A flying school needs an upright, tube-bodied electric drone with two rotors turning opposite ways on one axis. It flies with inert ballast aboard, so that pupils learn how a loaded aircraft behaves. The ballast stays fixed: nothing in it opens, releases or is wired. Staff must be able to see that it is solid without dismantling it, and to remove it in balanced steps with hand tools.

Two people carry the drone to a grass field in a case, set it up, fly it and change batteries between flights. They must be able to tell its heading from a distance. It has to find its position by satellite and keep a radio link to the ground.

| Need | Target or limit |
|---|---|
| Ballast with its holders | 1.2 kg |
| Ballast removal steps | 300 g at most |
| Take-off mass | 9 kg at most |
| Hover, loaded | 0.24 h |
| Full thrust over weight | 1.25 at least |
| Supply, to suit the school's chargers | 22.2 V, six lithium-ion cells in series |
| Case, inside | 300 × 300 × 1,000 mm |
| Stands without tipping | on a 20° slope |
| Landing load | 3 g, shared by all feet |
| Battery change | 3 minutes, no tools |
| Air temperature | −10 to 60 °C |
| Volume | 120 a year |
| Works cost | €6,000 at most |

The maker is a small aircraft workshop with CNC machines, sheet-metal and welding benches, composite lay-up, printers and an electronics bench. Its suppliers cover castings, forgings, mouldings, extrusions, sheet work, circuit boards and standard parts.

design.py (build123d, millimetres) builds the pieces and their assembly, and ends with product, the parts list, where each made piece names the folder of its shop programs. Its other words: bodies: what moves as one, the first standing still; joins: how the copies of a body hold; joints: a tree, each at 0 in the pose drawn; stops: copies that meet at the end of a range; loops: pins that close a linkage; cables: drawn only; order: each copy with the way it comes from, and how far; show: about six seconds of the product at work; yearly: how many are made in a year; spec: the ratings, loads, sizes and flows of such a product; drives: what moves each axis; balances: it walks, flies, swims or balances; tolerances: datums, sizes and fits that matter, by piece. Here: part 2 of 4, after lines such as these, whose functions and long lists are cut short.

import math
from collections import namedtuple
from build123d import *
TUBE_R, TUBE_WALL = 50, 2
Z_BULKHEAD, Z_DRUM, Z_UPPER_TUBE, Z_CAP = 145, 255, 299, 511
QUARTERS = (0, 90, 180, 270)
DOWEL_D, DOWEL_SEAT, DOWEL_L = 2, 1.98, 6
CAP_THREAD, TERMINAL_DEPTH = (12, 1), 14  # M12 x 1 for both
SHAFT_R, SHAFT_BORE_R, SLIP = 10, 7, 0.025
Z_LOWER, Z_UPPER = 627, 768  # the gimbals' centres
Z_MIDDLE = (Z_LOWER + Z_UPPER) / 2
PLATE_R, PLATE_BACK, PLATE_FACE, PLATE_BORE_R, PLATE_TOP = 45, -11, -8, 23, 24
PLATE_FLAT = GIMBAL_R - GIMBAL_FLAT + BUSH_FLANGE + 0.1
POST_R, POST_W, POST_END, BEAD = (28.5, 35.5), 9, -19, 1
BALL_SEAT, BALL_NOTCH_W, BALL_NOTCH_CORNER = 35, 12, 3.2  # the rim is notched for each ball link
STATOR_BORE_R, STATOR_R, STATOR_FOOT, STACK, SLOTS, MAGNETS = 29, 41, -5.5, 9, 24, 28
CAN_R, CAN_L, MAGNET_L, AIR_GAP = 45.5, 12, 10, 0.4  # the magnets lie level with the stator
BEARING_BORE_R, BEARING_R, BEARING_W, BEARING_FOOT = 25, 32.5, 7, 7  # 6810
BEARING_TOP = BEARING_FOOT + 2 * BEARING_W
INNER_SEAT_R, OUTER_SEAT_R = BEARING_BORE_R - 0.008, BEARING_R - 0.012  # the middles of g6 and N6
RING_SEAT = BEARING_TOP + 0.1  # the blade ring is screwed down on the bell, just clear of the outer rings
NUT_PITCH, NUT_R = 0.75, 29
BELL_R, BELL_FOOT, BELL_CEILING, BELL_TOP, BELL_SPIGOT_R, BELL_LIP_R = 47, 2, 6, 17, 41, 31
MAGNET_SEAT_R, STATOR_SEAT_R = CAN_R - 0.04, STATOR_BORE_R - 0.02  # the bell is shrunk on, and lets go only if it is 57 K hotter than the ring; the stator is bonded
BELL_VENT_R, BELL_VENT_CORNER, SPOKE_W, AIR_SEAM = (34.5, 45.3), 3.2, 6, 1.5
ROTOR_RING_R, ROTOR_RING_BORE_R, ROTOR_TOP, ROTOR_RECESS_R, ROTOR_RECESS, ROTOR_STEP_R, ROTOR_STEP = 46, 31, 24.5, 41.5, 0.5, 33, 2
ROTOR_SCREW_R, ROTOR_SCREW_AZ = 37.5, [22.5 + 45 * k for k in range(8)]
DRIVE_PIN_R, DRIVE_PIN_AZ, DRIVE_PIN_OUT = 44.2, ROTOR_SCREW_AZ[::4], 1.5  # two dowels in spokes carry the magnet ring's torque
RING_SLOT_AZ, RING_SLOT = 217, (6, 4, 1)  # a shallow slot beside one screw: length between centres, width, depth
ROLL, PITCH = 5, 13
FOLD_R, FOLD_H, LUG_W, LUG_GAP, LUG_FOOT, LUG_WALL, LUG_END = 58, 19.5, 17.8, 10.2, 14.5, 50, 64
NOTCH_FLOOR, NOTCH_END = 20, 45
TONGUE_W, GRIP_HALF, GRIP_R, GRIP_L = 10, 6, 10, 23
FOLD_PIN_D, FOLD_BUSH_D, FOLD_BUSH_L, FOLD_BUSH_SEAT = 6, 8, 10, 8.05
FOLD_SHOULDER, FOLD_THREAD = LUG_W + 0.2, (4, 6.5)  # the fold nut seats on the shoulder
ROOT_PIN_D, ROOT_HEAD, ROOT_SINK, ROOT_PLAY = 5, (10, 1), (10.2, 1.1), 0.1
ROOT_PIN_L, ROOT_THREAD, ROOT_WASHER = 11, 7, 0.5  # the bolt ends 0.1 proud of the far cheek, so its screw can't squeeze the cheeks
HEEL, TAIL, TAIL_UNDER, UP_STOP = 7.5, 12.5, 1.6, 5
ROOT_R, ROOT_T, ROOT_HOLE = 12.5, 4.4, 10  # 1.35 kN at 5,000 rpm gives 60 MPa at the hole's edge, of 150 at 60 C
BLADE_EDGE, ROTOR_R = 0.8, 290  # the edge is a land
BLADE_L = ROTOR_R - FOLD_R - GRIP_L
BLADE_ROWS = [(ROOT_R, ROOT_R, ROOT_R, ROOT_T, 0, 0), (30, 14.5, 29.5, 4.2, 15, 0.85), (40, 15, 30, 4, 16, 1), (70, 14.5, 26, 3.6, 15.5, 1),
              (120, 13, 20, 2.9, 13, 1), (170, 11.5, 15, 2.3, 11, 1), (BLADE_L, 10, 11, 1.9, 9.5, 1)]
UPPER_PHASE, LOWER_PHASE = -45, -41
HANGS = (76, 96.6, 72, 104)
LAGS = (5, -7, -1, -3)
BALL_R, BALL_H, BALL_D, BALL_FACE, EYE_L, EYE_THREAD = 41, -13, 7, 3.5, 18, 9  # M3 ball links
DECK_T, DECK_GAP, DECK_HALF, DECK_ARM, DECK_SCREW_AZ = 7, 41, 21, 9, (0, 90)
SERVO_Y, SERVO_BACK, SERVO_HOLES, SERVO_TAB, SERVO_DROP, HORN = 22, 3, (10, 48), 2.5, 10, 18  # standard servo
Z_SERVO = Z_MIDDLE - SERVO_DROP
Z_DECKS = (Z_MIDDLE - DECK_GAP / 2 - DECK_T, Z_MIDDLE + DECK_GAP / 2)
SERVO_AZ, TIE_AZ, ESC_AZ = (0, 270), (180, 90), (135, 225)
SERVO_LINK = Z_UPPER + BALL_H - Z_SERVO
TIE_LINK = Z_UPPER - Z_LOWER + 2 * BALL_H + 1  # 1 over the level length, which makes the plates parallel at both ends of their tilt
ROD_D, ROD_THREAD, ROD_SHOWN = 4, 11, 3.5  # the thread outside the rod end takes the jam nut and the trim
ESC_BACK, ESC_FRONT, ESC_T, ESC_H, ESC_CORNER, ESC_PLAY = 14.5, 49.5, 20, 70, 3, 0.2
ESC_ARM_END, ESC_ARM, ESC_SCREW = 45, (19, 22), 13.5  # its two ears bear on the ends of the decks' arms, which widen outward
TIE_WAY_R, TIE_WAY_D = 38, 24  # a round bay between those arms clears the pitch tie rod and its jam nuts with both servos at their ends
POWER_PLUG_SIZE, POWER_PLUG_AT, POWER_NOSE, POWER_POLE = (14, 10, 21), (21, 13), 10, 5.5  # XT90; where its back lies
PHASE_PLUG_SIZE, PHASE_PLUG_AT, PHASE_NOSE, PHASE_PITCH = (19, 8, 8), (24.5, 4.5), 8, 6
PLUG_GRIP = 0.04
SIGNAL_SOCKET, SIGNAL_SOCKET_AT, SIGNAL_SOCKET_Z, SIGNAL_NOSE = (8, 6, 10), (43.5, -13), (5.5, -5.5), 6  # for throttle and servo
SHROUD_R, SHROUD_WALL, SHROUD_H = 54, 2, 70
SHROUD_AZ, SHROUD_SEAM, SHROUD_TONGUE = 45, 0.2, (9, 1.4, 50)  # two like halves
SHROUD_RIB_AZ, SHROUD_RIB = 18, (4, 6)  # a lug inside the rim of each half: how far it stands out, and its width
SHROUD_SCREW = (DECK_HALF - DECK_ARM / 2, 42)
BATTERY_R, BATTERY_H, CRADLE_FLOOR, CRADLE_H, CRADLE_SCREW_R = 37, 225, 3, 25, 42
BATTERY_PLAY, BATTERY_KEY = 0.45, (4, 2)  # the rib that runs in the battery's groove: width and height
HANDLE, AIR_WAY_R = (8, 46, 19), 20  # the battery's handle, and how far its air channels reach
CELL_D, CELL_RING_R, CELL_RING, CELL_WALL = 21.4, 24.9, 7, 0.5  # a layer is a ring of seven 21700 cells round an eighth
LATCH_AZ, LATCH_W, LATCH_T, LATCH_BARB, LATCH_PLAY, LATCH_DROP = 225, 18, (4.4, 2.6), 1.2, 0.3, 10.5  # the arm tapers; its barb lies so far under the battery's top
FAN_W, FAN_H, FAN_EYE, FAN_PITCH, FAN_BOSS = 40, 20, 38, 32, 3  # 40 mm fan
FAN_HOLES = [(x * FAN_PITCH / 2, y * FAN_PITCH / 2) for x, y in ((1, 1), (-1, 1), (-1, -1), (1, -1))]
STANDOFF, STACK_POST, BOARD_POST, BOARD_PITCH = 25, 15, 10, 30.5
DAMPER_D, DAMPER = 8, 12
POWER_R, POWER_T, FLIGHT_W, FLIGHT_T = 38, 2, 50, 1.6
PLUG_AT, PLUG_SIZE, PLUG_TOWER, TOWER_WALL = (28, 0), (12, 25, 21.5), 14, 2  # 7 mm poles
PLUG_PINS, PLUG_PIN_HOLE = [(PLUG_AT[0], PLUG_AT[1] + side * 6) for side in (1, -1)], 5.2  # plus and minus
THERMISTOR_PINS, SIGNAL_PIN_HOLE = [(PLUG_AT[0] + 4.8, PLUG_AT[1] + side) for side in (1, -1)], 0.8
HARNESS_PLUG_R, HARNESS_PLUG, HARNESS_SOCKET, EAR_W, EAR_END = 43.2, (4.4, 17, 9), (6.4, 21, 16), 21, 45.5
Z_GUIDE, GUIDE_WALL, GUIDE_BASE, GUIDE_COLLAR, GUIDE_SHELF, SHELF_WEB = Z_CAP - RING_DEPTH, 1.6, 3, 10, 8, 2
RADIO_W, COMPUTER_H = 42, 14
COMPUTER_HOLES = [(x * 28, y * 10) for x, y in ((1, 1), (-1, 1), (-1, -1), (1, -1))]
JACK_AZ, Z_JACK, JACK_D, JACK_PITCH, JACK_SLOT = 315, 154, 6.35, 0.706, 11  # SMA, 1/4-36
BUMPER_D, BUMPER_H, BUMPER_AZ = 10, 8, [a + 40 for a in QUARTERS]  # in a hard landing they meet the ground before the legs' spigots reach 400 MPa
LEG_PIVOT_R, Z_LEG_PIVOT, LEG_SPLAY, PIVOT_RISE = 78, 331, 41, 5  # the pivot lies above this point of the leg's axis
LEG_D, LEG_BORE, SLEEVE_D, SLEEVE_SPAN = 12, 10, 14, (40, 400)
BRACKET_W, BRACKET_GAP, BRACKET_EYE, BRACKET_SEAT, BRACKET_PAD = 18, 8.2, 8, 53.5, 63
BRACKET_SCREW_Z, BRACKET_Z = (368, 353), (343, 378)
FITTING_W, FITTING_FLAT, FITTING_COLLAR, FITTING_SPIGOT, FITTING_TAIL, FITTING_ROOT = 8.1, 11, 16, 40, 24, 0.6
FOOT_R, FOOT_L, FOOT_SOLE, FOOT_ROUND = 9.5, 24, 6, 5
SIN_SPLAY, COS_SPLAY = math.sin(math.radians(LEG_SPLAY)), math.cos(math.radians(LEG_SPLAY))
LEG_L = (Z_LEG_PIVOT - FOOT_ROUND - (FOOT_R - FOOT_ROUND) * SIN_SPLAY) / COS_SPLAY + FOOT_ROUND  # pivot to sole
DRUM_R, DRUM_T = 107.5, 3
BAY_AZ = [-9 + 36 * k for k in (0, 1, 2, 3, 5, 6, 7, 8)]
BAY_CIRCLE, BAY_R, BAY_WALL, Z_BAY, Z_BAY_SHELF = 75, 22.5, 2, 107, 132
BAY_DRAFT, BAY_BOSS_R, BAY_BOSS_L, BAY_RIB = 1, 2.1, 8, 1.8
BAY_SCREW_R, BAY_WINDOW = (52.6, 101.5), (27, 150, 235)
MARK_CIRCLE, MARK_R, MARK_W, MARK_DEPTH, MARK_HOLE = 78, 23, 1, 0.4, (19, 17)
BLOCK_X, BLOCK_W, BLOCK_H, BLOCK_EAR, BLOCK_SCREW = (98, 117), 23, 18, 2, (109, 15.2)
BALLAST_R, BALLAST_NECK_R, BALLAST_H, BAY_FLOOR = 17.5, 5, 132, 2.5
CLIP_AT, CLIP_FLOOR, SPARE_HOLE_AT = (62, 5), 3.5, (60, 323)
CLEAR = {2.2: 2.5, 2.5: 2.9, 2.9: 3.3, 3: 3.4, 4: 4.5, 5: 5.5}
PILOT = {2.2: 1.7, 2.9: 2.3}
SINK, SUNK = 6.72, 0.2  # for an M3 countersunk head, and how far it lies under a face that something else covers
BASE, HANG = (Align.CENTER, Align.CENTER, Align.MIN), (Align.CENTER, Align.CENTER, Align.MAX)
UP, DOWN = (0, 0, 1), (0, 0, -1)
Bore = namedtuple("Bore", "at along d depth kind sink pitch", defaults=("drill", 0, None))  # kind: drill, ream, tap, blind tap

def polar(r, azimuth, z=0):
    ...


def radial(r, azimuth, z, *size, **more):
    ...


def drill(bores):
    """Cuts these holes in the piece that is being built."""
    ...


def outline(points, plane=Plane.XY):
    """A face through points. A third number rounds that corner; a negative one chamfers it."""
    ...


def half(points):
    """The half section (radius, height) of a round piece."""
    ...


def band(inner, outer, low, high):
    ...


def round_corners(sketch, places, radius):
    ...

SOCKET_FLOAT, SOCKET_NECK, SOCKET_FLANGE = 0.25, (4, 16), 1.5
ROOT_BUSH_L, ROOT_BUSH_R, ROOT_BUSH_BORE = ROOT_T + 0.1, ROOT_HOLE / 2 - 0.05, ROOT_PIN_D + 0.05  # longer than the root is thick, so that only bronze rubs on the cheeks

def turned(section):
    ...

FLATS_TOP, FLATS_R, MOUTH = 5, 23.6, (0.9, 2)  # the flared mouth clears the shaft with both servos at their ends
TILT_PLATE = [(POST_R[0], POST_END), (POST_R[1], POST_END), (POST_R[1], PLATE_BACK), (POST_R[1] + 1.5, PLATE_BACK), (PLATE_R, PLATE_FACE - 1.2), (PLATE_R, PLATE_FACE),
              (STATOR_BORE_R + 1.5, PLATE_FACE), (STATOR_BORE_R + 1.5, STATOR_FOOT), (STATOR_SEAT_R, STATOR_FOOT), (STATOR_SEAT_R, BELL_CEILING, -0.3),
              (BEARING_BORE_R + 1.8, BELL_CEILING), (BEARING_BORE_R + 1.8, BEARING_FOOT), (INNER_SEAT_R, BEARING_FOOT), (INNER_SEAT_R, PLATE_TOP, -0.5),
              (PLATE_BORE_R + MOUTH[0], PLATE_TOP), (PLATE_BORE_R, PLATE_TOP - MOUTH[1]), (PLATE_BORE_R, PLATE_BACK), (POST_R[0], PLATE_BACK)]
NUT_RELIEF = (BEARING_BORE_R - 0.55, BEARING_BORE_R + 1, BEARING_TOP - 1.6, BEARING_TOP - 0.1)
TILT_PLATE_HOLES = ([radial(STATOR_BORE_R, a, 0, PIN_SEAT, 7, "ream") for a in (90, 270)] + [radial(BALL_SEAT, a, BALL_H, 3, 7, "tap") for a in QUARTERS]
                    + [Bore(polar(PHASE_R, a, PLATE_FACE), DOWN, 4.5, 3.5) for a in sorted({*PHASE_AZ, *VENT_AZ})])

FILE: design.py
def make_tilt_plate():
    """The swashplate of one rotor: it carries the stator and the bearings, and has four posts for the links."""
    with BuildPart() as plate:
        revolve(half(TILT_PLATE), Axis.Z)
        revolve(band(*NUT_RELIEF), Axis.Z, mode=Mode.SUBTRACT)
        with BuildSketch(Plane.XY.offset(FLATS_TOP)) as bore:
            Circle(FLATS_R)
            Rectangle(3 * PLATE_R, 2 * PLATE_FLAT, mode=Mode.INTERSECT)
            fillet(bore.vertices(), 7)
        extrude(amount=POST_END - FLATS_TOP, mode=Mode.SUBTRACT)
        with BuildSketch(Plane.XY.offset(PLATE_BACK - BEAD)):
            Circle(PLATE_R)
            Rectangle(3 * PLATE_R, POST_W, mode=Mode.SUBTRACT)
            Rectangle(POST_W, 3 * PLATE_R, mode=Mode.SUBTRACT)
        extrude(amount=POST_END, mode=Mode.SUBTRACT)
        with BuildSketch(Plane.XY.offset(PLATE_FACE)):
            with PolarLocations(PLATE_R, 4):
                RectangleRounded(2 * (PLATE_R - BALL_SEAT), BALL_NOTCH_W, BALL_NOTCH_CORNER)
        extrude(amount=POST_END, mode=Mode.SUBTRACT)
        drill(TILT_PLATE_HOLES)
    return plate.part


BEARING_NUT = [(BEARING_BORE_R, 0), (NUT_R, 0, -0.2), (NUT_R, PLATE_TOP - BEARING_TOP, -0.3), (BEARING_BORE_R, PLATE_TOP - BEARING_TOP)]
BEARING_NUT_HOLES = [Bore(polar((BEARING_BORE_R + NUT_R) / 2, a, PLATE_TOP - BEARING_TOP), DOWN, 1.6, 3.5) for a in (0, 180)]  # for a pin spanner


def make_bearing_nut():
    with BuildPart() as nut:
        revolve(half(BEARING_NUT), Axis.Z)
        drill(BEARING_NUT_HOLES)
    return nut.part


MOTOR_BELL = [(MAGNET_SEAT_R, BELL_FOOT, -0.3), (BELL_R, BELL_FOOT, -0.3), (BELL_R, BELL_TOP, -0.6), (BELL_SPIGOT_R - SLIP, BELL_TOP), (BELL_SPIGOT_R - SLIP, RING_SEAT, -0.5),
              (OUTER_SEAT_R, RING_SEAT, -0.4), (OUTER_SEAT_R, BEARING_FOOT), (BELL_LIP_R, BEARING_FOOT), (BELL_LIP_R, BELL_CEILING), (MAGNET_SEAT_R, BELL_CEILING)]
MOTOR_BELL_HOLES = ([Bore(polar(ROTOR_SCREW_R, a, RING_SEAT), DOWN, 3, 6.5, "blind tap") for a in ROTOR_SCREW_AZ]
                    + [Bore(polar(DRIVE_PIN_R, a, BELL_CEILING), UP, DOWEL_SEAT, BELL_TOP - BELL_CEILING + 0.5, "ream") for a in DRIVE_PIN_AZ])


def bell_vent():
    """The opening between the two spokes that flank the x axis."""
    with BuildSketch() as vent:
        Circle(BELL_VENT_R[1])
        Circle(BELL_VENT_R[0], mode=Mode.SUBTRACT)
        for side in (1, -1):
            split(bisect_by=Plane(polar(SPOKE_W / 2, side * (ROTOR_SCREW_AZ[0] - 90)), z_dir=polar(1, side * (ROTOR_SCREW_AZ[0] - 90))))
        fillet(vent.vertices().filter_by(lambda corner: abs(corner.Y) > 1), BELL_VENT_CORNER)
    return vent.sketch


def make_motor_bell():
    """A bearing sleeve and a rim, joined by eight spokes."""
    with BuildPart() as bell:
        revolve(half(MOTOR_BELL), Axis.Z)
        with BuildSketch(Plane.XY.offset(BELL_CEILING)):
            with PolarLocations(0, len(ROTOR_SCREW_AZ)):
                add(bell_vent())
        extrude(amount=RING_SEAT, mode=Mode.SUBTRACT)
        drill(MOTOR_BELL_HOLES)
    return bell.part


BLADE_RING_SCREWS = [Bore(polar(ROTOR_SCREW_R, a, ROTOR_TOP - ROTOR_RECESS), DOWN, CLEAR[3], 4, sink=SINK) for a in ROTOR_SCREW_AZ]
BLADE_RING_PINS = [Bore((x, LUG_W / 2, FOLD_H), (0, -1, 0), FOLD_PIN_D, LUG_W + 0.5, "ream") for x in (FOLD_R, -FOLD_R)]
LUG_ROUND, LUG_CORNER, LUG_BLEND = 4, 1.6, 6.5


def blade_ring_plan():
    root = math.sqrt(ROTOR_RING_R**2 - (LUG_W / 2) ** 2)
    with BuildSketch(Plane.XY.offset(LUG_FOOT)) as plan:
        Circle(ROTOR_RING_R)
        Rectangle(2 * LUG_END, LUG_W)
        round_corners(plan, [(x * root, y * LUG_W / 2) for x in (1, -1) for y in (1, -1)], LUG_BLEND)
    return plan.sketch


def make_blade_ring():
    """Shuts the bearings in the bell, and carries a pair of lugs for each blade."""
    with BuildPart() as ring:
        extrude(blade_ring_plan(), amount=ROTOR_TOP - LUG_FOOT)
        fillet([e for e in ring.edges().filter_by(Axis.Y) if abs(e.center().X) > FOLD_R], LUG_ROUND)
        revolve(half([(0, LUG_FOOT), (BELL_R + 0.6, LUG_FOOT), (BELL_R + 0.6, BELL_TOP + AIR_SEAM), (BELL_SPIGOT_R, BELL_TOP + AIR_SEAM), (BELL_SPIGOT_R, RING_SEAT), (ROTOR_RING_BORE_R, RING_SEAT),
                      (ROTOR_RING_BORE_R, ROTOR_TOP - ROTOR_STEP), (ROTOR_STEP_R, ROTOR_TOP - ROTOR_STEP), (ROTOR_STEP_R, ROTOR_TOP - ROTOR_RECESS),
                      (ROTOR_RECESS_R, ROTOR_TOP - ROTOR_RECESS), (ROTOR_RECESS_R, ROTOR_TOP), (0, ROTOR_TOP)]), Axis.Z, mode=Mode.SUBTRACT)
        with BuildSketch():
            with PolarLocations(LUG_WALL + 10, 2):
                RectangleRounded(20, LUG_GAP, LUG_CORNER)
        extrude(amount=ROTOR_TOP, mode=Mode.SUBTRACT)
        with BuildSketch(Plane.XY.offset(NOTCH_FLOOR)):
            with PolarLocations(NOTCH_END + 12, 2):
                SlotOverall(24, LUG_GAP)
        extrude(amount=10, mode=Mode.SUBTRACT)
        with BuildSketch(Plane.XY.offset(ROTOR_TOP - ROTOR_RECESS)):
            with PolarLocations(ROTOR_SCREW_R, 1, RING_SLOT_AZ):
                SlotCenterToCenter(*RING_SLOT[:2], rotation=90)
        extrude(amount=-RING_SLOT[2], mode=Mode.SUBTRACT)
        drill(BLADE_RING_SCREWS + BLADE_RING_PINS)
    return ring.part


GRIP_SLOT, GRIP_GAP = GRIP_L - ROOT_R - 0.5, ROOT_BUSH_L + ROOT_PLAY
GRIP_PIN = Bore((0, TONGUE_W / 2, 0), (0, -1, 0), FOLD_BUSH_SEAT, TONGUE_W + 0.5, "ream")
GRIP_BOLT = [Bore((GRIP_L, 0, GRIP_HALF), DOWN, ROOT_PIN_D, 2 * GRIP_HALF + 0.5, "ream"), Bore((GRIP_L, 0, GRIP_HALF), DOWN, *ROOT_SINK)]
GRIP_END = GRIP_L + GRIP_R + 1
UPPER_GRIP_SIDE = [(-TAIL - 1, GRIP_HALF), (-TAIL - 1, TAIL_UNDER), (-GRIP_HALF, TAIL_UNDER, 1.6), (-GRIP_HALF, -GRIP_HALF, GRIP_HALF - 0.05)]
LOWER_GRIP_SIDE = [(-HEEL - 1, GRIP_HALF), (-HEEL - 1, 3.6), (-GRIP_HALF, 1.2, 1.6), (-GRIP_HALF, -GRIP_HALF, GRIP_HALF - 0.05)]
UPPER_GRIP_PLAN, LOWER_GRIP_PLAN = (TAIL, TONGUE_W / 2 - 0.1), (HEEL, 2)  # length behind the pin, corner radius


def grip_plan(back, corner):
    with BuildSketch() as plan:
        add(outline([(-back, -TONGUE_W / 2, corner), (GRIP_L, -TONGUE_W / 2), (GRIP_L, TONGUE_W / 2), (-back, TONGUE_W / 2, corner)]))
        with Locations((GRIP_L, 0)):
            Circle(GRIP_R)
        round_corners(plan, [(GRIP_L - GRIP_R, y * TONGUE_W / 2) for y in (1, -1)], 8)
    return plan.sketch


def grip(back, corner, side):
    with BuildPart() as piece:
        extrude(grip_plan(back, corner), amount=GRIP_R, both=True)
        extrude(outline(side + [(GRIP_END, -GRIP_HALF), (GRIP_END, GRIP_HALF)], Plane.XZ), amount=2 * GRIP_R, both=True, mode=Mode.INTERSECT)
        with Locations((GRIP_SLOT, 0, 0)):
            Box(3 * GRIP_R, 3 * GRIP_R, GRIP_GAP, align=(Align.MIN, Align.CENTER, Align.CENTER), mode=Mode.SUBTRACT)
        drill([GRIP_PIN] + GRIP_BOLT)
    return piece.part


def make_upper_grip():
    """Its tail lands in the ring's notch when the blade is thrown out."""
    return grip(*UPPER_GRIP_PLAN, UPPER_GRIP_SIDE)


def make_lower_grip():
    """Its heel meets the wall between the lugs when the blade is thrown out."""
    return grip(*LOWER_GRIP_PLAN, LOWER_GRIP_SIDE)


def blade_stations(count=21):
    """The rows at even steps along the blade."""
    for k in range(count):
        x = ROOT_R + (BLADE_L - ROOT_R) * k / (count - 1)
        a, b = next(pair for pair in zip(BLADE_ROWS, BLADE_ROWS[1:]) if x <= pair[1][0] + 1e-6)
        yield [u + (v - u) * (x - a[0]) / (b[0] - a[0]) for u, v in zip(a, b)]


def aerofoil(hand, x, lead, trail, thick, pitch, shaped):
    sides = []
    for way, share in ((1, 0.85), (-1, 0.15)):
        points = []
        for u in (0, 0.03, 0.1, 0.2, 0.33, 0.5, 0.75, 1):
            y, swell = lead - u * (lead + trail), 2.6 * math.sqrt(u) * (1 - u)
            depth = shaped * (BLADE_EDGE / 2 + (thick - BLADE_EDGE) * share * swell) + (1 - shaped) * thick / 2
            points.append(Vector(x, hand * y, y * math.tan(math.radians(pitch)) + way * depth))
        sides.append(points)
    top, under = sides
    return Face(Wire([Edge.make_spline(top, parameters=list(range(8))), Edge.make_line(top[-1], under[-1]),
                      Edge.make_spline(under[::-1], parameters=list(range(8))), Edge.make_line(under[0], top[0])]))


def blade(hand):
    """hand: 1 turns anticlockwise seen from above, -1 clockwise."""
    with BuildPart() as piece:
        loft([aerofoil(hand, *row) for row in blade_stations()])
        with BuildSketch():
            Circle(ROOT_R)
            Rectangle(ROOT_R, 2 * ROOT_R, align=(Align.MIN, Align.CENTER))
            Circle(ROOT_HOLE / 2, mode=Mode.SUBTRACT)
        extrude(amount=ROOT_T / 2, both=True)
    return piece.part


def make_upper_blade():
    return blade(-1)


def make_lower_blade():
    return blade(1)


# ================================================================ steering
DECK_R = SHROUD_R - SHROUD_WALL - 0.3
TAB_SPOTS = (SERVO_Y - SERVO_HOLES[0] / 2, SERVO_Y + SERVO_HOLES[0] / 2)
SHROUD_SPOTS = [Vector(SHROUD_SCREW).rotate(Axis.Z, a) for a in QUARTERS]
DECK_CORNER, SLOT_CORNER = 4.5, ESC_CORNER + ESC_PLAY


def beside(k, out, across, z=0):
    """A point by the upper (0) or lower (1) speed controller: outward from the shaft, and across toward the other one."""
    return Vector(out, (1 - 2 * k) * across, z).rotate(Axis.Z, ESC_AZ[k])


DECK_HOLES = ([Bore(Vector(DECK_HALF, TAB_SPOTS[0], DECK_T / 2).rotate(Axis.Z, a), polar(-1, a), 3, 6.5, "blind tap") for a in SERVO_AZ]
              + [Bore(Vector(DECK_HALF, TAB_SPOTS[1], DECK_T / 2).rotate(Axis.Z, a), polar(-1, a), 3, DECK_ARM + 0.3, "tap") for a in SERVO_AZ]
              + [Bore(beside(k, ESC_ARM_END, ESC_SCREW, DECK_T / 2), polar(-1, a), 3, 6.5, "blind tap") for k, a in enumerate(ESC_AZ)]
              + [radial(DECK_HALF, a, DECK_T / 2, CLEAR[3], DECK_HALF - SHAFT_R + 1) for a in DECK_SCREW_AZ])
DECK_TOP_HOLES = [Bore(at + (0, 0, DECK_T), DOWN, 3, DECK_T + 0.5, "tap") for at in SHROUD_SPOTS]


def make_servo_deck():
    """The servos are screwed to the edges of two decks, the speed controllers to the ends of a fork between their slots; four arms carry the shroud."""
    def spot(*place):
        return tuple(beside(*place))[:2]

    crotch, root = spot(0, ESC_ARM[0], ESC_ARM[0]), (SERVO_BACK, -DECK_HALF)
    with BuildPart() as deck:
        with BuildSketch() as plan:
            Rectangle(2 * DECK_HALF, 2 * DECK_HALF)
            with PolarLocations(0, 2, SERVO_AZ[1], 180):
                with Locations((SHROUD_SCREW[0], DECK_HALF + 15)):
                    Rectangle(DECK_ARM, 32)
            Circle(DECK_R, mode=Mode.INTERSECT)
            add(outline([(0, 0), spot(0, ESC_ARM_END, 0), spot(0, ESC_ARM_END, ESC_ARM[1]), crotch, spot(1, ESC_ARM_END, ESC_ARM[1]), spot(1, ESC_ARM_END, -ESC_ARM[1]), root]))
            with PolarLocations(ESC_BACK - ESC_PLAY + DECK_R / 2, 2, ESC_AZ[0], 180):
                RectangleRounded(DECK_R, ESC_T + 2 * ESC_PLAY, SLOT_CORNER, mode=Mode.SUBTRACT)
            round_corners(plan, [tuple(Vector(DECK_HALF - DECK_ARM, DECK_HALF).rotate(Axis.Z, a))[:2] for a in SERVO_AZ] + [root], DECK_CORNER)
            with PolarLocations(TIE_WAY_R, 1, TIE_AZ[0]):
                Circle(TIE_WAY_D / 2, mode=Mode.SUBTRACT)
            Circle(SHAFT_R, mode=Mode.SUBTRACT)
        extrude(amount=DECK_T)
        drill(DECK_HOLES + DECK_TOP_HOLES)
    return deck.part


def rod_section(centres):
    plain = centres - 2 * (EYE_L + ROD_SHOWN)
    return [(0, -ROD_THREAD), (1.5, -ROD_THREAD, -0.35), (1.5, 0), (ROD_D / 2, 0), (ROD_D / 2, plain), (1.5, plain), (1.5, plain + ROD_THREAD, -0.35), (0, plain + ROD_THREAD)]


def make_servo_rod():
    return turned(rod_section(SERVO_LINK))


def make_tie_rod():
    return turned(rod_section(TIE_LINK))


SHROUD_LEDGE = Z_DECKS[1] + DECK_T - Z_MIDDLE


def make_shroud():
    """One half; it comes off sideways to free the servos. Its tongue slides under the other half."""
    inner = SHROUD_R - SHROUD_WALL
    with BuildPart() as shroud:
        revolve(half([(inner, -SHROUD_H / 2, -0.6), (SHROUD_R, -SHROUD_H / 2, 1), (SHROUD_R, SHROUD_H / 2), (inner, SHROUD_H / 2)]), Axis.Z)
        with BuildSketch(Plane.XY.offset(SHROUD_LEDGE)):
            with PolarLocations(math.hypot(*SHROUD_SCREW) + 5, 4, math.degrees(math.atan2(*SHROUD_SCREW[::-1]))):
                SlotCenterToCenter(10, 10)
            with PolarLocations(inner, 1, SHROUD_RIB_AZ):
                RectangleRounded(2 * SHROUD_RIB[0], SHROUD_RIB[1], 1)
            Circle(inner + 1, mode=Mode.INTERSECT)
        extrude(amount=SHROUD_H / 2 - SHROUD_LEDGE)
        with Locations(*[at + (0, 0, SHROUD_LEDGE) for at in SHROUD_SPOTS]):
            Cylinder(CLEAR[3] / 2, 10, align=BASE, mode=Mode.SUBTRACT)
            with Locations((0, 0, 2.5)):
                Cylinder(3.3, 10, align=BASE, mode=Mode.SUBTRACT)
        split(bisect_by=Plane(polar(SHROUD_SEAM / 2, SHROUD_AZ), z_dir=polar(1, SHROUD_AZ)))
        length, thick, height = SHROUD_TONGUE
        with BuildSketch(Plane((0, 0, 0), x_dir=polar(1, SHROUD_AZ))):
            with Locations((0.5, inner - 0.4)):
                Rectangle(length, thick, align=(Align.CENTER, Align.MAX))
            with Locations((1, inner - 1)):
                Rectangle(length / 2 - 0.5, 1.5, align=(Align.MIN, Align.MIN))
        extrude(amount=height / 2, both=True)
    return shroud.part


# ================================================================ legs
def along_leg(s, n):
    """A point of the bracket's side view: s down the leg from the pivot, n above it."""
    return (s * SIN_SPLAY + n * COS_SPLAY, -s * COS_SPLAY + n * SIN_SPLAY)

BRACKET_BACK, BRACKET_FOOT, BRACKET_TOP = TUBE_R - 1 - LEG_PIVOT_R, BRACKET_Z[0] - Z_LEG_PIVOT, BRACKET_Z[1] - Z_LEG_PIVOT
BRACKET_SIDE = [(BRACKET_BACK, BRACKET_FOOT), (*along_leg(-(BRACKET_FOOT + BRACKET_EYE * SIN_SPLAY) / COS_SPLAY, -BRACKET_EYE), 6), (*along_leg(BRACKET_EYE, -BRACKET_EYE), 6),
                (*along_leg(BRACKET_EYE, PIVOT_RISE + 7), 7), (*along_leg(-7, PIVOT_RISE + 7), 7), (*along_leg(-12, BRACKET_EYE - 1), 8), (*along_leg(-32, BRACKET_EYE - 1), 15),
                (BRACKET_BACK + 11, BRACKET_TOP, 5), (BRACKET_BACK, BRACKET_TOP)]
PIVOT = Vector(along_leg(0, PIVOT_RISE)[0], 0, along_leg(0, PIVOT_RISE)[1])
BRACKET_SCREWS = [Bore((BRACKET_SEAT - LEG_PIVOT_R, 0, z - Z_LEG_PIVOT), (-1, 0, 0), CLEAR[4], 5) for z in BRACKET_SCREW_Z]
BRACKET_PIVOT = [Bore(PIVOT - (0, BRACKET_W / 2, 0), (0, 1, 0), 5.1, BRACKET_W / 2), Bore(PIVOT + (0, BRACKET_W / 2, 0), (0, -1, 0), 5, BRACKET_W / 2, "tap")]


def make_leg_bracket():
    """A channel round the leg's pivot. The fitting's tail bears on the pad between the cheeks."""
    with BuildPart() as bracket:
        extrude(outline(BRACKET_SIDE, Plane.XZ), amount=BRACKET_W / 2, both=True)
        with Locations((-LEG_PIVOT_R, 0, 0)):
            Cylinder(TUBE_R, 200, mode=Mode.SUBTRACT)
        with Locations((BRACKET_PAD - LEG_PIVOT_R, 0, 0)):
            Box(50, BRACKET_GAP, 120, align=(Align.MIN, Align.CENTER, Align.CENTER), mode=Mode.SUBTRACT)
        with BuildSketch(Plane.YZ.offset(BRACKET_SEAT - LEG_PIVOT_R)):
            with Locations((0, BRACKET_SCREW_Z[1] - Z_LEG_PIVOT + 20)):
                SlotCenterToCenter(40, BRACKET_GAP, rotation=90)
        extrude(amount=30, mode=Mode.SUBTRACT)
        drill(BRACKET_SCREWS + BRACKET_PIVOT)
    return bracket.part


def on_pad(z):
    """The point of the tail's bevel at that height; the bevel lies flat on the bracket's pad."""
    return ((z * SIN_SPLAY - LEG_PIVOT_R + BRACKET_PAD) / COS_SPLAY, z)


FITTING_SIDE = [(-LEG_D / 2, -FITTING_FLAT), (LEG_D / 2, -FITTING_FLAT), (PIVOT_RISE + 6, -5, 5), (PIVOT_RISE + 6, 4, 5), (5, 11, 6), (5, FITTING_TAIL, 2), on_pad(FITTING_TAIL),
                on_pad((LEG_PIVOT_R - BRACKET_PAD - LEG_D / 2 * COS_SPLAY) / SIN_SPLAY)]
FITTING_SHANK = [(LEG_D / 2, -FITTING_COLLAR), (LEG_BORE / 2 - 0.05, -FITTING_COLLAR, FITTING_ROOT), (LEG_BORE / 2 - 0.05, -FITTING_COLLAR - FITTING_SPIGOT, -0.6), (0, -FITTING_COLLAR - FITTING_SPIGOT)]
FITTING_PIVOT = Bore((PIVOT_RISE, FITTING_W / 2, 0), (0, -1, 0), 5.05, FITTING_W + 0.5, "ream")


def make_leg_fitting():
    with BuildPart() as fitting:
        revolve(half([(0, -FITTING_FLAT), (LEG_D / 2, -FITTING_FLAT)] + FITTING_SHANK), Axis.Z)
        extrude(outline(FITTING_SIDE, Plane.XZ), amount=FITTING_W / 2, both=True)
        drill([FITTING_PIVOT])
    return fitting.part


LEG_TUBE_L = LEG_L - FOOT_SOLE - FITTING_COLLAR
SLEEVE_L, SLEEVE_BORE = SLEEVE_SPAN[1] - SLEEVE_SPAN[0], LEG_D + 0.3


def make_leg_tube():
    with BuildPart() as leg:
        revolve(half([(LEG_BORE / 2, 0), (LEG_D / 2, 0), (LEG_D / 2, LEG_TUBE_L), (LEG_BORE / 2, LEG_TUBE_L, -0.5)]), Axis.Z)
    return leg.part


def make_leg_sleeve():
    with BuildPart() as sleeve:
        revolve(band(SLEEVE_BORE / 2, SLEEVE_D / 2, 0, SLEEVE_L), Axis.Z)
    return sleeve.part


FOOT = [(0, 0), (FOOT_R, 0, FOOT_ROUND), (FOOT_R, 8, 8), (LEG_D / 2 + 1.3, FOOT_L), (LEG_D / 2 - 0.3, FOOT_L, -0.5), (LEG_D / 2 - 0.3, FOOT_SOLE), (0, FOOT_SOLE)]


def make_foot():
    return turned(FOOT)


# ================================================================ drum
DRUM_HOLES = ([Bore(polar(r, a), DOWN, CLEAR[2.2], DRUM_T + 0.5) for a in BAY_AZ for r in BAY_SCREW_R]
              + [Bore(Vector(MARK_CIRCLE + k * MARK_HOLE[0], k * MARK_HOLE[1]).rotate(Axis.Z, a), DOWN, 4, DRUM_T + 0.5) for a in BAY_AZ for k in (1, -1)]
              + [Bore(polar(*SPARE_HOLE_AT), DOWN, 4, DRUM_T + 0.5), Bore(polar(*CLIP_AT), DOWN, 2.5, DRUM_T + 0.5, "tap")])
DRUM_BORE_R = TUBE_R - TUBE_WALL


def make_drum_plate():
    with BuildPart() as plate:
        revolve(band(DRUM_BORE_R, DRUM_R, -DRUM_T, 0), Axis.Z)
        with BuildSketch():
            with Locations(*[polar(MARK_CIRCLE, a) for a in BAY_AZ]):
                Circle(MARK_R + MARK_W / 2)
                Circle(MARK_R - MARK_W / 2, mode=Mode.SUBTRACT)
        extrude(amount=-MARK_DEPTH, mode=Mode.SUBTRACT)
        drill(DRUM_HOLES)
    return plate.part


BAY_H, BAY_SHELF = Z_DRUM - DRUM_T - Z_BAY, Z_BAY_SHELF - Z_BAY
BLOCK_SPOTS = [(BLOCK_SCREW[0] - BAY_CIRCLE, y * BLOCK_SCREW[1]) for y in (1, -1)]
BAY_LEDGE = (7, 38, BLOCK_SCREW[1] + 3.8)  # from, to, half width
BAY_PILOTS = [Bore((r - BAY_CIRCLE, 0, BAY_H), DOWN, PILOT[2.2], BAY_BOSS_L - 1) for r in BAY_SCREW_R]
BAY_FOOT_R = BAY_R - BAY_H * math.tan(math.radians(BAY_DRAFT))
BAY_OUTSIDE = [(0, 0), (BAY_FOOT_R, 0, 2.5), (BAY_R, BAY_H), (0, BAY_H)]
BAY_INSIDE = [(0, BAY_FLOOR), (BAY_FOOT_R - BAY_WALL, BAY_FLOOR, 0.8), (BAY_R - BAY_WALL, BAY_H), (0, BAY_H)]


def make_bay_shell():
    """A cup with a closed floor and one long window, and a ledge for its block."""
    with BuildPart() as bay:
        with BuildSketch(Plane.XY.offset(BAY_SHELF - 1)):
            with Locations((22, 7), (22, -7)):
                Rectangle(30, BAY_RIB)
        extrude(amount=6 - BAY_SHELF, taper=BAY_DRAFT / 2 + 0.1)
        extrude(outline([(12, 6), (18, 6), (36, BAY_SHELF - 2), (12, BAY_SHELF - 2)], Plane.XZ), amount=BLOCK_W, both=True, mode=Mode.INTERSECT)
        revolve(half(BAY_OUTSIDE), Axis.Z)
        with BuildSketch(Plane.XY.offset(BAY_SHELF)):
            with Locations(((BAY_LEDGE[0] + BAY_LEDGE[1]) / 2, 0)):
                RectangleRounded(BAY_LEDGE[1] - BAY_LEDGE[0], 2 * BAY_LEDGE[2], 3)
        extrude(amount=-BAY_FLOOR)
        with BuildSketch(Plane.XY.offset(BAY_SHELF)):
            with Locations(*BLOCK_SPOTS):
                Circle(BAY_BOSS_R + 0.4)
        extrude(amount=-5.5, taper=1)
        with BuildSketch(Plane.XY.offset(BAY_H)):
            with Locations((sum(BAY_SCREW_R) / 2 - BAY_CIRCLE, 0)):
                SlotCenterToCenter(BAY_SCREW_R[1] - BAY_SCREW_R[0], 2 * BAY_BOSS_R)
        extrude(amount=-BAY_BOSS_L, taper=1)
        revolve(half(BAY_INSIDE), Axis.Z, mode=Mode.SUBTRACT)
        with BuildSketch(Plane.YZ):
            with Locations((0, (BAY_WINDOW[1] + BAY_WINDOW[2]) / 2 - Z_BAY)):
                RectangleRounded(BAY_WINDOW[0], BAY_WINDOW[2] - BAY_WINDOW[1], 11)
        extrude(amount=BAY_R + 1, mode=Mode.SUBTRACT)
        drill(BAY_PILOTS + [Bore((x, y, BAY_SHELF), DOWN, PILOT[2.2], 6) for x, y in BLOCK_SPOTS] + [Bore((0, 0, 0), UP, CLEAR[2.9], BAY_FLOOR + 0.5)])
    return bay.part


def make_rim_block():
    """A solid block on the bay's ledge."""
    with BuildPart() as block:
        with Locations(((BLOCK_X[0] + BLOCK_X[1]) / 2 - BAY_CIRCLE, 0)):
            Box(BLOCK_X[1] - BLOCK_X[0], BLOCK_W, BLOCK_H, align=BASE)
        fillet(block.edges().filter_by(Axis.Z) + block.edges().group_by(Axis.Z)[-1], 0.8)
        with BuildSketch():
            with Locations((BLOCK_SPOTS[0][0], 0)):
                RectangleRounded(8, 2 * BLOCK_SCREW[1] + 7.6, 2.5)
            with Locations(*BLOCK_SPOTS):
                Circle(CLEAR[2.2] / 2, mode=Mode.SUBTRACT)
        extrude(amount=BLOCK_EAR)
    return block.part


BALLAST = [(0, 0), (BALLAST_R, 0, -1.5), (BALLAST_R, 66, 40), (BALLAST_NECK_R, 90, 15), (BALLAST_NECK_R, BALLAST_H, -0.8), (0, BALLAST_H)]
BALLAST_PILOT = 9


def make_ballast():
    """Solid plastic, screwed to the bay's floor."""
    with BuildPart() as ballast:
        revolve(half(BALLAST), Axis.Z)
        drill([Bore((0, 0, 0), UP, PILOT[2.9], BALLAST_PILOT)])
    return ballast.part


def make_cable_clip():
    with BuildPart() as clip:
        extrude(outline([(-6, 0), (6, 0), (6, 12, 1), (3.4, 12, 1), (3.4, CLIP_FLOOR), (-3.4, CLIP_FLOOR), (-3.4, 12, 1), (-6, 12, 1)], Plane.XZ), amount=4.5, both=True)
        drill([Bore((0, 0, CLIP_FLOOR), DOWN, CLEAR[2.5], CLIP_FLOOR)])
    return clip.part


# ================================================================ bought parts
def hex_socket(across, top, depth):
    with BuildSketch(Plane.XY.offset(top - depth)) as socket:
        RegularPolygon(across / 2, 6, major_radius=False)
    return socket.sketch


def shank(d, length):
    return [(0, -length), (d / 2, -length, -0.12 * d), (d / 2, 0)]


def headed(section, across, depth):
    top = section[-1][1]
    with BuildPart() as screw:
        revolve(half(section), Axis.Z)
        extrude(hex_socket(across, top, depth), amount=depth, mode=Mode.SUBTRACT)
    return screw.part


def button_screw(d, length):
    r, k = 0.95 * d, 0.55 * d
    return headed(shank(d, length) + [(r, 0), (r, 0.15 * k), (0.9 * r, 0.42 * k), (0.68 * r, 0.76 * k), (0.42 * r, k), (0, k)], {2.5: 1.5, 3: 2, 4: 2.5}[d], 0.6 * k)


def cap_screw(length):
    return headed(shank(3, length) + [(2.75, 0), (2.75, 3, -0.3), (0, 3)], 2.5, 1.6)


def sunk_screw(length):
    return headed(shank(3, length)[:2] + [(1.5, -1.86), (3.36, 0), (0, 0)], 2, 1.3)


def tapping_screw(d, length):
    r, k = 0.95 * d, 0.83 * d
    with BuildPart() as screw:
        revolve(half([(0, -length), (0.1 * d, -length), (d / 2, 0.8 * d - length), (d / 2, 0), (r, 0), (r, 0.58 * k), (0.66 * r, k), (0, k)]), Axis.Z)
        with Locations((0, 0, k)):
            Box(d, 0.25 * d, k, mode=Mode.SUBTRACT)
            Box(0.25 * d, d, k, mode=Mode.SUBTRACT)
    return screw.part


def make_fold_pin():
    """The shoulder stands just proud of the far lug, so the nut can't pinch the grip."""
    (d, length), r = FOLD_THREAD, FOLD_PIN_D / 2 - 0.01
    return headed(shank(d, FOLD_SHOULDER + length)[:2] + [(d / 2, -FOLD_SHOULDER), (r, -FOLD_SHOULDER, -0.1), (r, 0), (4.5, 0), (4.5, 3, -0.3), (0, 3)], 3, 2)


def make_lock_nut():
    with BuildPart() as nut:
        extrude(hex_socket(7, 0, 0), amount=3.2)
        with Locations((0, 0, 3.2)):
            Cone(3.3, 2.8, 1.8, align=BASE)
        Cylinder(FOLD_THREAD[0] / 2, 5, align=BASE, mode=Mode.SUBTRACT)
    return nut.part


def make_root_bolt():
    """A barrel through both cheeks of the grip, with a screw in its end."""
    r, (head_d, head) = ROOT_PIN_D / 2 - 0.01, ROOT_HEAD
    return headed([(0, ROOT_THREAD - ROOT_PIN_L), (1.5, ROOT_THREAD - ROOT_PIN_L), (1.5, -ROOT_PIN_L), (r, -ROOT_PIN_L, -0.1), (r, 0), (head_d / 2, 0), (head_d / 2, head, -0.3), (0, head)], 2.5, 2)


def make_rod_nut():
    with BuildPart() as nut:
        extrude(hex_socket(5.5, 0, 0), amount=1.5)
        Cylinder(1.5, 1.5, align=BASE, mode=Mode.SUBTRACT)
    return nut.part


def make_root_washer():
    return turned([(1.6, 0), (3.5, 0), (3.5, ROOT_WASHER), (1.6, ROOT_WASHER)])


def make_fold_bush():
    bore = (FOLD_PIN_D + 0.05) / 2
    return turned([(bore, 0), (FOLD_BUSH_D / 2, 0, -0.3), (FOLD_BUSH_D / 2, FOLD_BUSH_L, -0.3), (bore, FOLD_BUSH_L)])


def dowel(d, length):
    return turned([(0, 0), (d / 2, 0, -0.1 * d), (d / 2, length, -0.1 * d), (0, length)])


def make_bumper():
    return turned([(0, -BUMPER_H), (0.42 * BUMPER_D, -BUMPER_H), (BUMPER_D / 2, 0), (0, 0)])


def wing_screw(length, hub):
    with BuildPart() as screw:
        revolve(half(shank(5, length) + [(5, 0), (4.5, hub + 2), (0, hub + 2)]), Axis.Z)
        extrude(outline([(-5, hub - 1), (5, hub - 1), (14, hub + 1, 2), (14, hub + 8, 2), (-14, hub + 8, 2), (-14, hub + 1, 2)], Plane.XZ), amount=4, both=True)
    return screw.part


def make_stator():
    with BuildPart() as stator:
        revolve(band(STATOR_BORE_R, STATOR_BORE_R + 3.5, 0, STACK), Axis.Z)
        with BuildSketch():
            Circle(STATOR_R)
            Circle(STATOR_BORE_R + 3, mode=Mode.SUBTRACT)
            with PolarLocations(STATOR_R, SLOTS, 180 / SLOTS):
                Rectangle(3, 2, mode=Mode.SUBTRACT)
        extrude(amount=STACK)
        with BuildSketch(Plane.XY.offset(-1.8)):
            with PolarLocations(STATOR_R - 5, SLOTS):
                Rectangle(6.6, 7.4)
        extrude(amount=STACK + 3.6)
    return stator.part


def make_magnet_ring():
    back = STATOR_R + AIR_GAP + 2
    with BuildPart() as ring:
        with BuildSketch():
            Circle(CAN_R)
            Circle(STATOR_R + AIR_GAP, mode=Mode.SUBTRACT)
            with PolarLocations(back - 2, MAGNETS):
                Rectangle(4, 1.6, mode=Mode.SUBTRACT)
        extrude(amount=-CAN_L)
        Cylinder(back, CAN_L - MAGNET_L, align=HANG, mode=Mode.SUBTRACT)
        with PolarLocations(DRIVE_PIN_R, len(DRIVE_PIN_AZ), DRIVE_PIN_AZ[0]):  # its drive notches
            Box(6, DOWEL_D + 0.1, DRIVE_PIN_OUT + 0.5, align=HANG, mode=Mode.SUBTRACT)
    return ring.part


def make_bearing_inner():
    return turned([(BEARING_BORE_R, 0, -0.3), (BEARING_BORE_R + 1.8, 0), (BEARING_BORE_R + 1.8, BEARING_W), (BEARING_BORE_R, BEARING_W, -0.3)])


def make_bearing_outer():
    shield, race = BEARING_BORE_R + 1.85, BEARING_R - 1.8
    return turned([(shield, 0.3), (race, 0.3), (race, 0), (BEARING_R, 0, -0.3), (BEARING_R, BEARING_W, -0.3), (race, BEARING_W), (race, BEARING_W - 0.3), (shield, BEARING_W - 0.3)])


def make_link_ball():
    """On its screw's axis, z outward; the cone stands on the post."""
    seat = BALL_SEAT - BALL_R
    with BuildPart() as ball:
        Sphere(BALL_D / 2)
        revolve(half([(0, seat), (2.75, seat), (2.75, seat + 1), (2.1, -2.8), (2.1, BALL_FACE), (0, BALL_FACE)]), Axis.Z)
        Cylinder(1.55, 20, mode=Mode.SUBTRACT)
    return ball.part


def make_rod_end():
    """The eye lies round the x axis; the shank points along z."""
    with BuildPart() as end:
        Cylinder(5.2, 3, rotation=(0, 90, 0))
        with Locations((0, 0, 4)):
            Cone(1.45, 2.75, 4, align=BASE)
        with Locations((0, 0, 8)):
            Cylinder(2.75, EYE_L - 8, align=BASE)
        Sphere(BALL_D / 2 + 0.03, rotation=(0, 90, 0), mode=Mode.SUBTRACT)
        drill([Bore((0, 0, EYE_L), DOWN, 3, EYE_THREAD)])
    return end.part


def tab(z_half):
    """The mounting ears of a servo, on the decks' edges."""
    with BuildSketch(Plane.YZ.offset(DECK_HALF)) as ears:
        with Locations((SERVO_Y, 0)):
            RectangleRounded(19, 2 * z_half, 1.5)
            with GridLocations(*SERVO_HOLES, 2, 2):
                Circle(1.7, mode=Mode.SUBTRACT)
    return ears.sketch


def make_servo_case():
    with BuildPart() as case:
        with BuildSketch(Plane.YZ.offset(SERVO_BACK)):
            with Locations((SERVO_Y, 0)):
                RectangleRounded(20, DECK_GAP - 0.6, 2)
        extrude(amount=26.5)
        extrude(tab(27.5), amount=SERVO_TAB)
        drill([Bore((29.5, SERVO_Y, -SERVO_DROP), (-1, 0, 0), 6, 6)])
    return case.part


def make_servo_output():
    """The splined shaft with its horn, which points along -y; x is the servo's axis."""
    with BuildPart() as output:
        with BuildSketch(Plane.YZ.offset(30)):
            Circle(6)
            with Locations((-HORN / 2, 0)):
                SlotCenterToCenter(HORN, 7.5)
            with Locations((-HORN, 0)):
                Circle(1.5, mode=Mode.SUBTRACT)
        extrude(amount=BALL_SEAT - 30)
        with BuildSketch(Plane.YZ.offset(23.6)):
            Circle(2.97)
        extrude(amount=7)
    return output.part


POWER_SOCKET_AT = (POWER_PLUG_AT[0] + POWER_PLUG_SIZE[0], POWER_PLUG_AT[1], 0)
PHASE_SOCKET_AT = (*PHASE_PLUG_AT, ESC_H / 2 - PHASE_PLUG_SIZE[2])


def nose(plane, length, width):
    """The section of a plug's nose; two cut corners key it."""
    x, y = length / 2 - 1, width / 2 - 1
    return outline([(-x, -y), (x, -y, -2), (x, y, -2), (-x, y)], plane)


def power_nose(grip=0):
    return nose(Plane(POWER_SOCKET_AT, x_dir=UP, z_dir=(1, 0, 0)), POWER_PLUG_SIZE[2] + grip, POWER_PLUG_SIZE[1] + grip)


def phase_nose(grip=0):
    return nose(Plane(PHASE_SOCKET_AT, x_dir=(1, 0, 0), z_dir=DOWN), PHASE_PLUG_SIZE[0] + grip, PHASE_PLUG_SIZE[1] + grip)


def make_speed_controller():
    """x points away from the shaft and z toward its motor. The power socket and the ears are on one side, the fins and the signal sockets on the other, the motor's socket in a step of its end."""
    side, onward = ESC_T / 2, (Align.MIN, Align.CENTER, Align.CENTER)
    with BuildPart() as esc:
        with BuildSketch():
            with Locations(((ESC_BACK + ESC_FRONT) / 2, 0)):
                RectangleRounded(ESC_FRONT - ESC_BACK, ESC_T, ESC_CORNER)
            with Locations((ESC_BACK + 13, -side)):
                with GridLocations(4, 1, 5, 1):
                    Rectangle(2, 6, mode=Mode.SUBTRACT)
        extrude(amount=ESC_H / 2, both=True)
        with Locations((PHASE_PLUG_AT[0] + PHASE_PLUG_SIZE[0] / 2 + 3, 0, PHASE_SOCKET_AT[2])):
            Box(ESC_FRONT, ESC_T, ESC_H, align=(Align.MAX, Align.CENTER, Align.MIN), mode=Mode.SUBTRACT)
        extrude(phase_nose(), amount=PHASE_NOSE + 0.5, dir=DOWN, mode=Mode.SUBTRACT)
        with BuildSketch(Plane.YZ.offset(ESC_ARM_END)):
            with Locations(*[(ESC_SCREW, end * SERVO_HOLES[1] / 2) for end in (1, -1)]):
                Rectangle(DECK_T, DECK_T)
                Rectangle(DECK_T, DECK_T, align=(Align.MAX, Align.CENTER))
                Circle(CLEAR[3] / 2, mode=Mode.SUBTRACT)
        extrude(amount=SERVO_TAB)
        with Locations(POWER_SOCKET_AT):
            Box(POWER_NOSE + 1.5, *POWER_PLUG_SIZE[1:], align=onward)
            Box(ESC_FRONT, *[size + 2 * ESC_PLAY for size in POWER_PLUG_SIZE[1:]], align=(Align.MAX, Align.CENTER, Align.CENTER), mode=Mode.SUBTRACT)
        extrude(power_nose(), amount=POWER_NOSE + 0.5, dir=(1, 0, 0), mode=Mode.SUBTRACT)
        length, width, height = SIGNAL_SOCKET
        with Locations(*[(SIGNAL_SOCKET_AT[0] - length / 2, SIGNAL_SOCKET_AT[1], z) for z in SIGNAL_SOCKET_Z]):
            Box(length, width, height, align=onward)
            Box(SIGNAL_NOSE, width - 2, height - 2, align=onward, mode=Mode.SUBTRACT)
    return esc.part


def make_power_plug():
    """In its speed controller's coordinates."""
    with BuildPart() as plug:
        with Locations(POWER_SOCKET_AT):
            Box(*POWER_PLUG_SIZE, align=(Align.MAX, Align.CENTER, Align.CENTER))
        extrude(power_nose(PLUG_GRIP), amount=POWER_NOSE, dir=(1, 0, 0))
    return plug.part


def make_phase_plug():
    """In its speed controller's coordinates; the leads leave it sideways."""
    with BuildPart() as plug:
        with Locations(PHASE_SOCKET_AT):
            Box(*PHASE_PLUG_SIZE, align=BASE)
        extrude(phase_nose(PLUG_GRIP), amount=PHASE_NOSE, dir=DOWN)
    return plug.part


def make_battery():
    """Three layers of eight cells. The air runs between the middle cell and the ring, and the key's groove between two cells of the ring. Its socket's insert floats 1 mm each way."""
    with BuildPart() as battery:
        revolve(half([(0, -BATTERY_H), (BATTERY_R, -BATTERY_H, 2), (BATTERY_R, 0, 2), (0, 0)]), Axis.Z)
        with BuildSketch():
            Circle(AIR_WAY_R)
            Circle(CELL_D / 2 + CELL_WALL, mode=Mode.SUBTRACT)
            with PolarLocations(CELL_RING_R, CELL_RING, 180 / CELL_RING):
                Circle(CELL_D / 2 + CELL_WALL, mode=Mode.SUBTRACT)
                Rectangle(CELL_RING_R, 1.5, align=(Align.MAX, Align.CENTER), mode=Mode.SUBTRACT)
        extrude(amount=-BATTERY_H, mode=Mode.SUBTRACT)
        with Locations((BATTERY_R, 0, -2.5)):
            Box(2 * (BATTERY_KEY[1] + BATTERY_PLAY), BATTERY_KEY[0] + 2 * BATTERY_PLAY, BATTERY_H, align=HANG, mode=Mode.SUBTRACT)
        with Locations(Rot(0, 0, LATCH_AZ) * Pos(BATTERY_R, 0, -LATCH_DROP - LATCH_PLAY)):
            Box(2 * LATCH_BARB, 2 * LATCH_W, 7, align=BASE, mode=Mode.SUBTRACT)
        thick, span, height = HANDLE
        outside, inside = span / 2, span / 2 - 5
        extrude(outline([(-outside, 0), (-inside, 0), (-inside, height - 5, 3), (inside, height - 5, 3), (inside, 0), (outside, 0), (outside, height, 7), (-outside, height, 7)], Plane.YZ),
                amount=thick / 2, both=True)
        with BuildSketch():
            with Locations(PLUG_AT):
                SlotOverall(PLUG_SIZE[1] + 2 * TOWER_WALL, PLUG_SIZE[0] + 2 * TOWER_WALL, rotation=90)
        extrude(amount=PLUG_TOWER)
        with BuildSketch(Plane.XY.offset(PLUG_TOWER)):
            with Locations(PLUG_AT):
                SlotOverall(PLUG_SIZE[1] + 0.1, PLUG_SIZE[0] + 0.1, rotation=90)
        extrude(amount=1 - PLUG_TOWER, mode=Mode.SUBTRACT)
        chamfer(battery.faces().filter_by(Plane.XY).sort_by_distance((*PLUG_AT, PLUG_TOWER))[0].inner_wires()[0].edges(), 1.4)
    return battery.part


def make_battery_plug():
    with BuildPart() as plug:
        with BuildSketch():
            SlotOverall(PLUG_SIZE[1], PLUG_SIZE[0], rotation=90)
        extrude(amount=-PLUG_SIZE[2])
        chamfer(plug.edges().group_by(Axis.Z)[0], 1)
        for pins, hole in ((PLUG_PINS, PLUG_PIN_HOLE), (THERMISTOR_PINS, SIGNAL_PIN_HOLE)):
            with Locations(*[Vector(pin) - Vector(PLUG_AT) for pin in pins]):
                Cylinder(hole / 2 - 0.1, POWER_T + 1.5, align=BASE)
    return plug.part


def make_harness_plug():
    with BuildPart() as plug:
        Box(*HARNESS_PLUG, align=HANG)
        chamfer(plug.edges().group_by(Axis.Z)[0], 0.8)
        with GridLocations(2, 2, 2, 8):
            Cylinder(SIGNAL_PIN_HOLE / 2 - 0.1, POWER_T + 1, align=BASE)
    return plug.part


def make_harness_socket():
    """It stands on z = 0; its neck lies in the guide's fork."""
    neck = SHELF_WEB + SOCKET_FLOAT
    with BuildPart() as socket:
        Box(*HARNESS_SOCKET, align=BASE)
        with Locations((0, 0, HARNESS_SOCKET[2])):
            Box(HARNESS_PLUG[0] + 0.1, HARNESS_PLUG[1] + 0.1, HARNESS_PLUG[2] - 2, align=HANG, mode=Mode.SUBTRACT)
        chamfer(socket.faces().sort_by(Axis.Z)[-1].inner_wires()[0].edges(), 0.7)
        Box(*SOCKET_NECK, neck, align=HANG)
        with Locations((0, 0, -neck)):
            Box(*HARNESS_SOCKET[:2], SOCKET_FLANGE, align=HANG)
    return socket.part


def make_fan():
    """Frame, struts and hub; it hangs under z = 0 and blows upward."""
    with BuildPart() as fan:
        with BuildSketch():
            RectangleRounded(FAN_W, FAN_W, 4)
            Circle(FAN_EYE / 2, mode=Mode.SUBTRACT)
            with Locations(*FAN_HOLES):
                Circle(CLEAR[2.9] / 2, mode=Mode.SUBTRACT)
        extrude(amount=-FAN_H)
        Cylinder(FAN_EYE / 4, FAN_H - 2, align=HANG)
        with PolarLocations(0, 2, 0, 180):
            Box(FAN_W, 2, 2, align=HANG)
    return fan.part


def make_stack_post():
    with BuildPart() as spacer:
        extrude(hex_socket(5.5, 0, 0), amount=STACK_POST)
        drill([Bore((0, 0, 0), UP, 3, 7), Bore((0, 0, STACK_POST), DOWN, 3, 7)])
    return spacer.part


def make_standoff(length=STANDOFF):
    """Stud down from z = 0."""
    with BuildPart() as standoff:
        extrude(hex_socket(5.5, 0, 0), amount=length)
        Cylinder(1.5, 5, align=HANG)
        drill([Bore((0, 0, length), DOWN, 3, 7)])
    return standoff.part


def make_board_damper():
    return turned([(0, -6), (1.5, -6), (1.5, 0), (DAMPER_D / 2, 0), (DAMPER_D / 2, DAMPER), (1.5, DAMPER), (1.5, DAMPER - 5), (0, DAMPER - 5)])


def module(size, holes, hole, block):
    """A bought board with its shield or lens housing underneath."""
    with BuildPart() as unit:
        with BuildSketch():
            RectangleRounded(*size, 3)
            with Locations(*holes):
                Circle(hole / 2, mode=Mode.SUBTRACT)
        extrude(amount=FLIGHT_T)
        Box(*block, align=HANG)
    return unit.part


def make_mission_computer():
    """Its heat spreader lies against the bulkhead."""
    with BuildPart() as computer:
        with BuildSketch():
            RectangleRounded(64, 30, 3)
            with Locations(*COMPUTER_HOLES):
                Circle(1.7, mode=Mode.SUBTRACT)
        extrude(amount=-5)
        Box(46, 30, COMPUTER_H, align=HANG)
    return computer.part


def make_receiver():
    with BuildPart() as receiver:
        Cylinder(18, 4, align=BASE)
        Box(22, 22, 10, align=BASE)
    return receiver.part


def make_main_switch():
    return turned([(0, -TERMINAL_DEPTH), (5, -TERMINAL_DEPTH), (5, -6), (6, -6), (6, 0), (7, 0), (7, 2, -0.5), (5.5, 2), (5.5, 11, 2), (0, 11)])


def make_charging_socket():
    return turned([(0, -TERMINAL_DEPTH), (5, -TERMINAL_DEPTH), (5, -6), (6, -6), (6, 0), (10, 0), (10, 3, -0.6), (8.5, 3), (8.5, 7), (10, 7), (10, 13, 1.5), (7, 13), (7, 12), (0, 12)])


def make_antenna_jack():
    return turned([(0, -8), (JACK_D / 2, -8), (JACK_D / 2, 0), (4.6, 0), (4.6, 2), (JACK_D / 2, 2), (JACK_D / 2, 11), (0, 11)])


def make_rod_antenna():
    """z is the jack's axis; the rod hangs from its knuckle along x."""
    knuckle = 27
    with BuildPart() as antenna:
        revolve(half([(JACK_D / 2, 0), (5, 0), (5, 9), (4.5, 9), (4.5, knuckle), (0, knuckle), (0, 6), (JACK_D / 2, 6)]), Axis.Z)
        rod = Plane((0, 0, knuckle), x_dir=(0, 1, 0), z_dir=Vector(1, 0, 0).rotate(Axis.Y, -16))
        revolve(rod * half([(0, -6), (5.6, -6, 2), (5.6, 24), (5.2, 24.5), (5.8, 25), (5.3, 122, 4.5), (0, 122)]), Axis(rod.origin, rod.z_dir))
    return antenna.part


# ================================================================ places
def root_of(error, low, high):
    """Where error changes sign, by halving."""
    for _ in range(40):
        middle = (low + high) / 2
        low, high = (middle, high) if error(middle) * error(low) > 0 else (low, middle)
    return middle


def point(place, *at):
    return (place * Pos(*at)).position


def way(place, *along):
    return point(place, *along) - place.position


def facing(at, along):
    """The place of a screw that goes in along that way."""
    return Plane(at, z_dir=-Vector(along)).location


def on_tube(r, azimuth, z):
    return facing(polar(r, azimuth, z), polar(-1, azimuth))


def gimbal(z, roll, pitch, turn):
    """Hub, ring and plate of one gimbal; turn is 180 for the one that hangs upside down."""
    return [Pos(0, 0, z) * Rot(r, 0, 0) * Rot(0, p, 0) * Rot(turn, 0, 0) for r, p in ((0, 0), (roll, 0), (roll, pitch))]


def post(plate, azimuth):
    return plate * Rot(0, 0, azimuth) * Pos(BALL_R, 0, BALL_H) * Rot(0, 90, 0)


def horn(azimuth, angle):
    return Rot(0, 0, azimuth) * Pos(0, SERVO_Y, Z_SERVO) * Rot(angle, 0, 0)


def horn_ball(azimuth, angle):
    return horn(azimuth, angle) * Pos(BALL_R, -HORN, 0) * Rot(0, 90, 0)


def span(a, b):
    return (a.position - b.position).length


UPPER = gimbal(Z_UPPER, ROLL, PITCH, 0)
HORN_ANGLES = [root_of(lambda t: span(horn_ball(a, t), post(UPPER[2], a)) - SERVO_LINK, -60, 60) for a in SERVO_AZ]
lower_roll, lower_pitch = ROLL, PITCH
for _ in range(5):  # the tie rods set the lower plate
    lower_pitch = root_of(lambda p: span(post(UPPER[2], 180), post(gimbal(Z_LOWER, lower_roll, p, 180)[2], 180)) - TIE_LINK, -30, 30)
    lower_roll = root_of(lambda r: span(post(UPPER[2], 90), post(gimbal(Z_LOWER, r, lower_pitch, 180)[2], -90)) - TIE_LINK, -30, 30)
LOWER = gimbal(Z_LOWER, lower_roll, lower_pitch, 180)
HUBS, RINGS, PLATES = zip(UPPER, LOWER)
ROTORS = [PLATES[0] * Rot(0, 0, UPPER_PHASE), PLATES[1] * Rot(0, 0, -LOWER_PHASE)]
FOLDS = [rotor * Rot(0, 0, side) * Pos(FOLD_R, 0, FOLD_H) * Rot(turn, 0, 0) for rotor, turn in zip(ROTORS, (0, 180)) for side in (0, 180)]
GRIPS = [fold * Rot(0, angle, 0) for fold, angle in zip(FOLDS, HANGS)]
BLADES = [place * Pos(GRIP_L, 0, 0) * Rot(0, 0, lag) for place, lag in zip(GRIPS, LAGS)]
LINK_BALLS = ([(horn_ball(a, t), post(PLATES[0], a)) for a, t in zip(SERVO_AZ, HORN_ANGLES)] + [(post(PLATES[0], a), post(PLATES[1], -a)) for a in TIE_AZ])


def eye(ball, other):
    axis = (other.position - ball.position).normalized()
    across = way(ball, 0, 0, 1)
    return Plane(ball.position, x_dir=across - axis * across.dot(axis), z_dir=axis).location
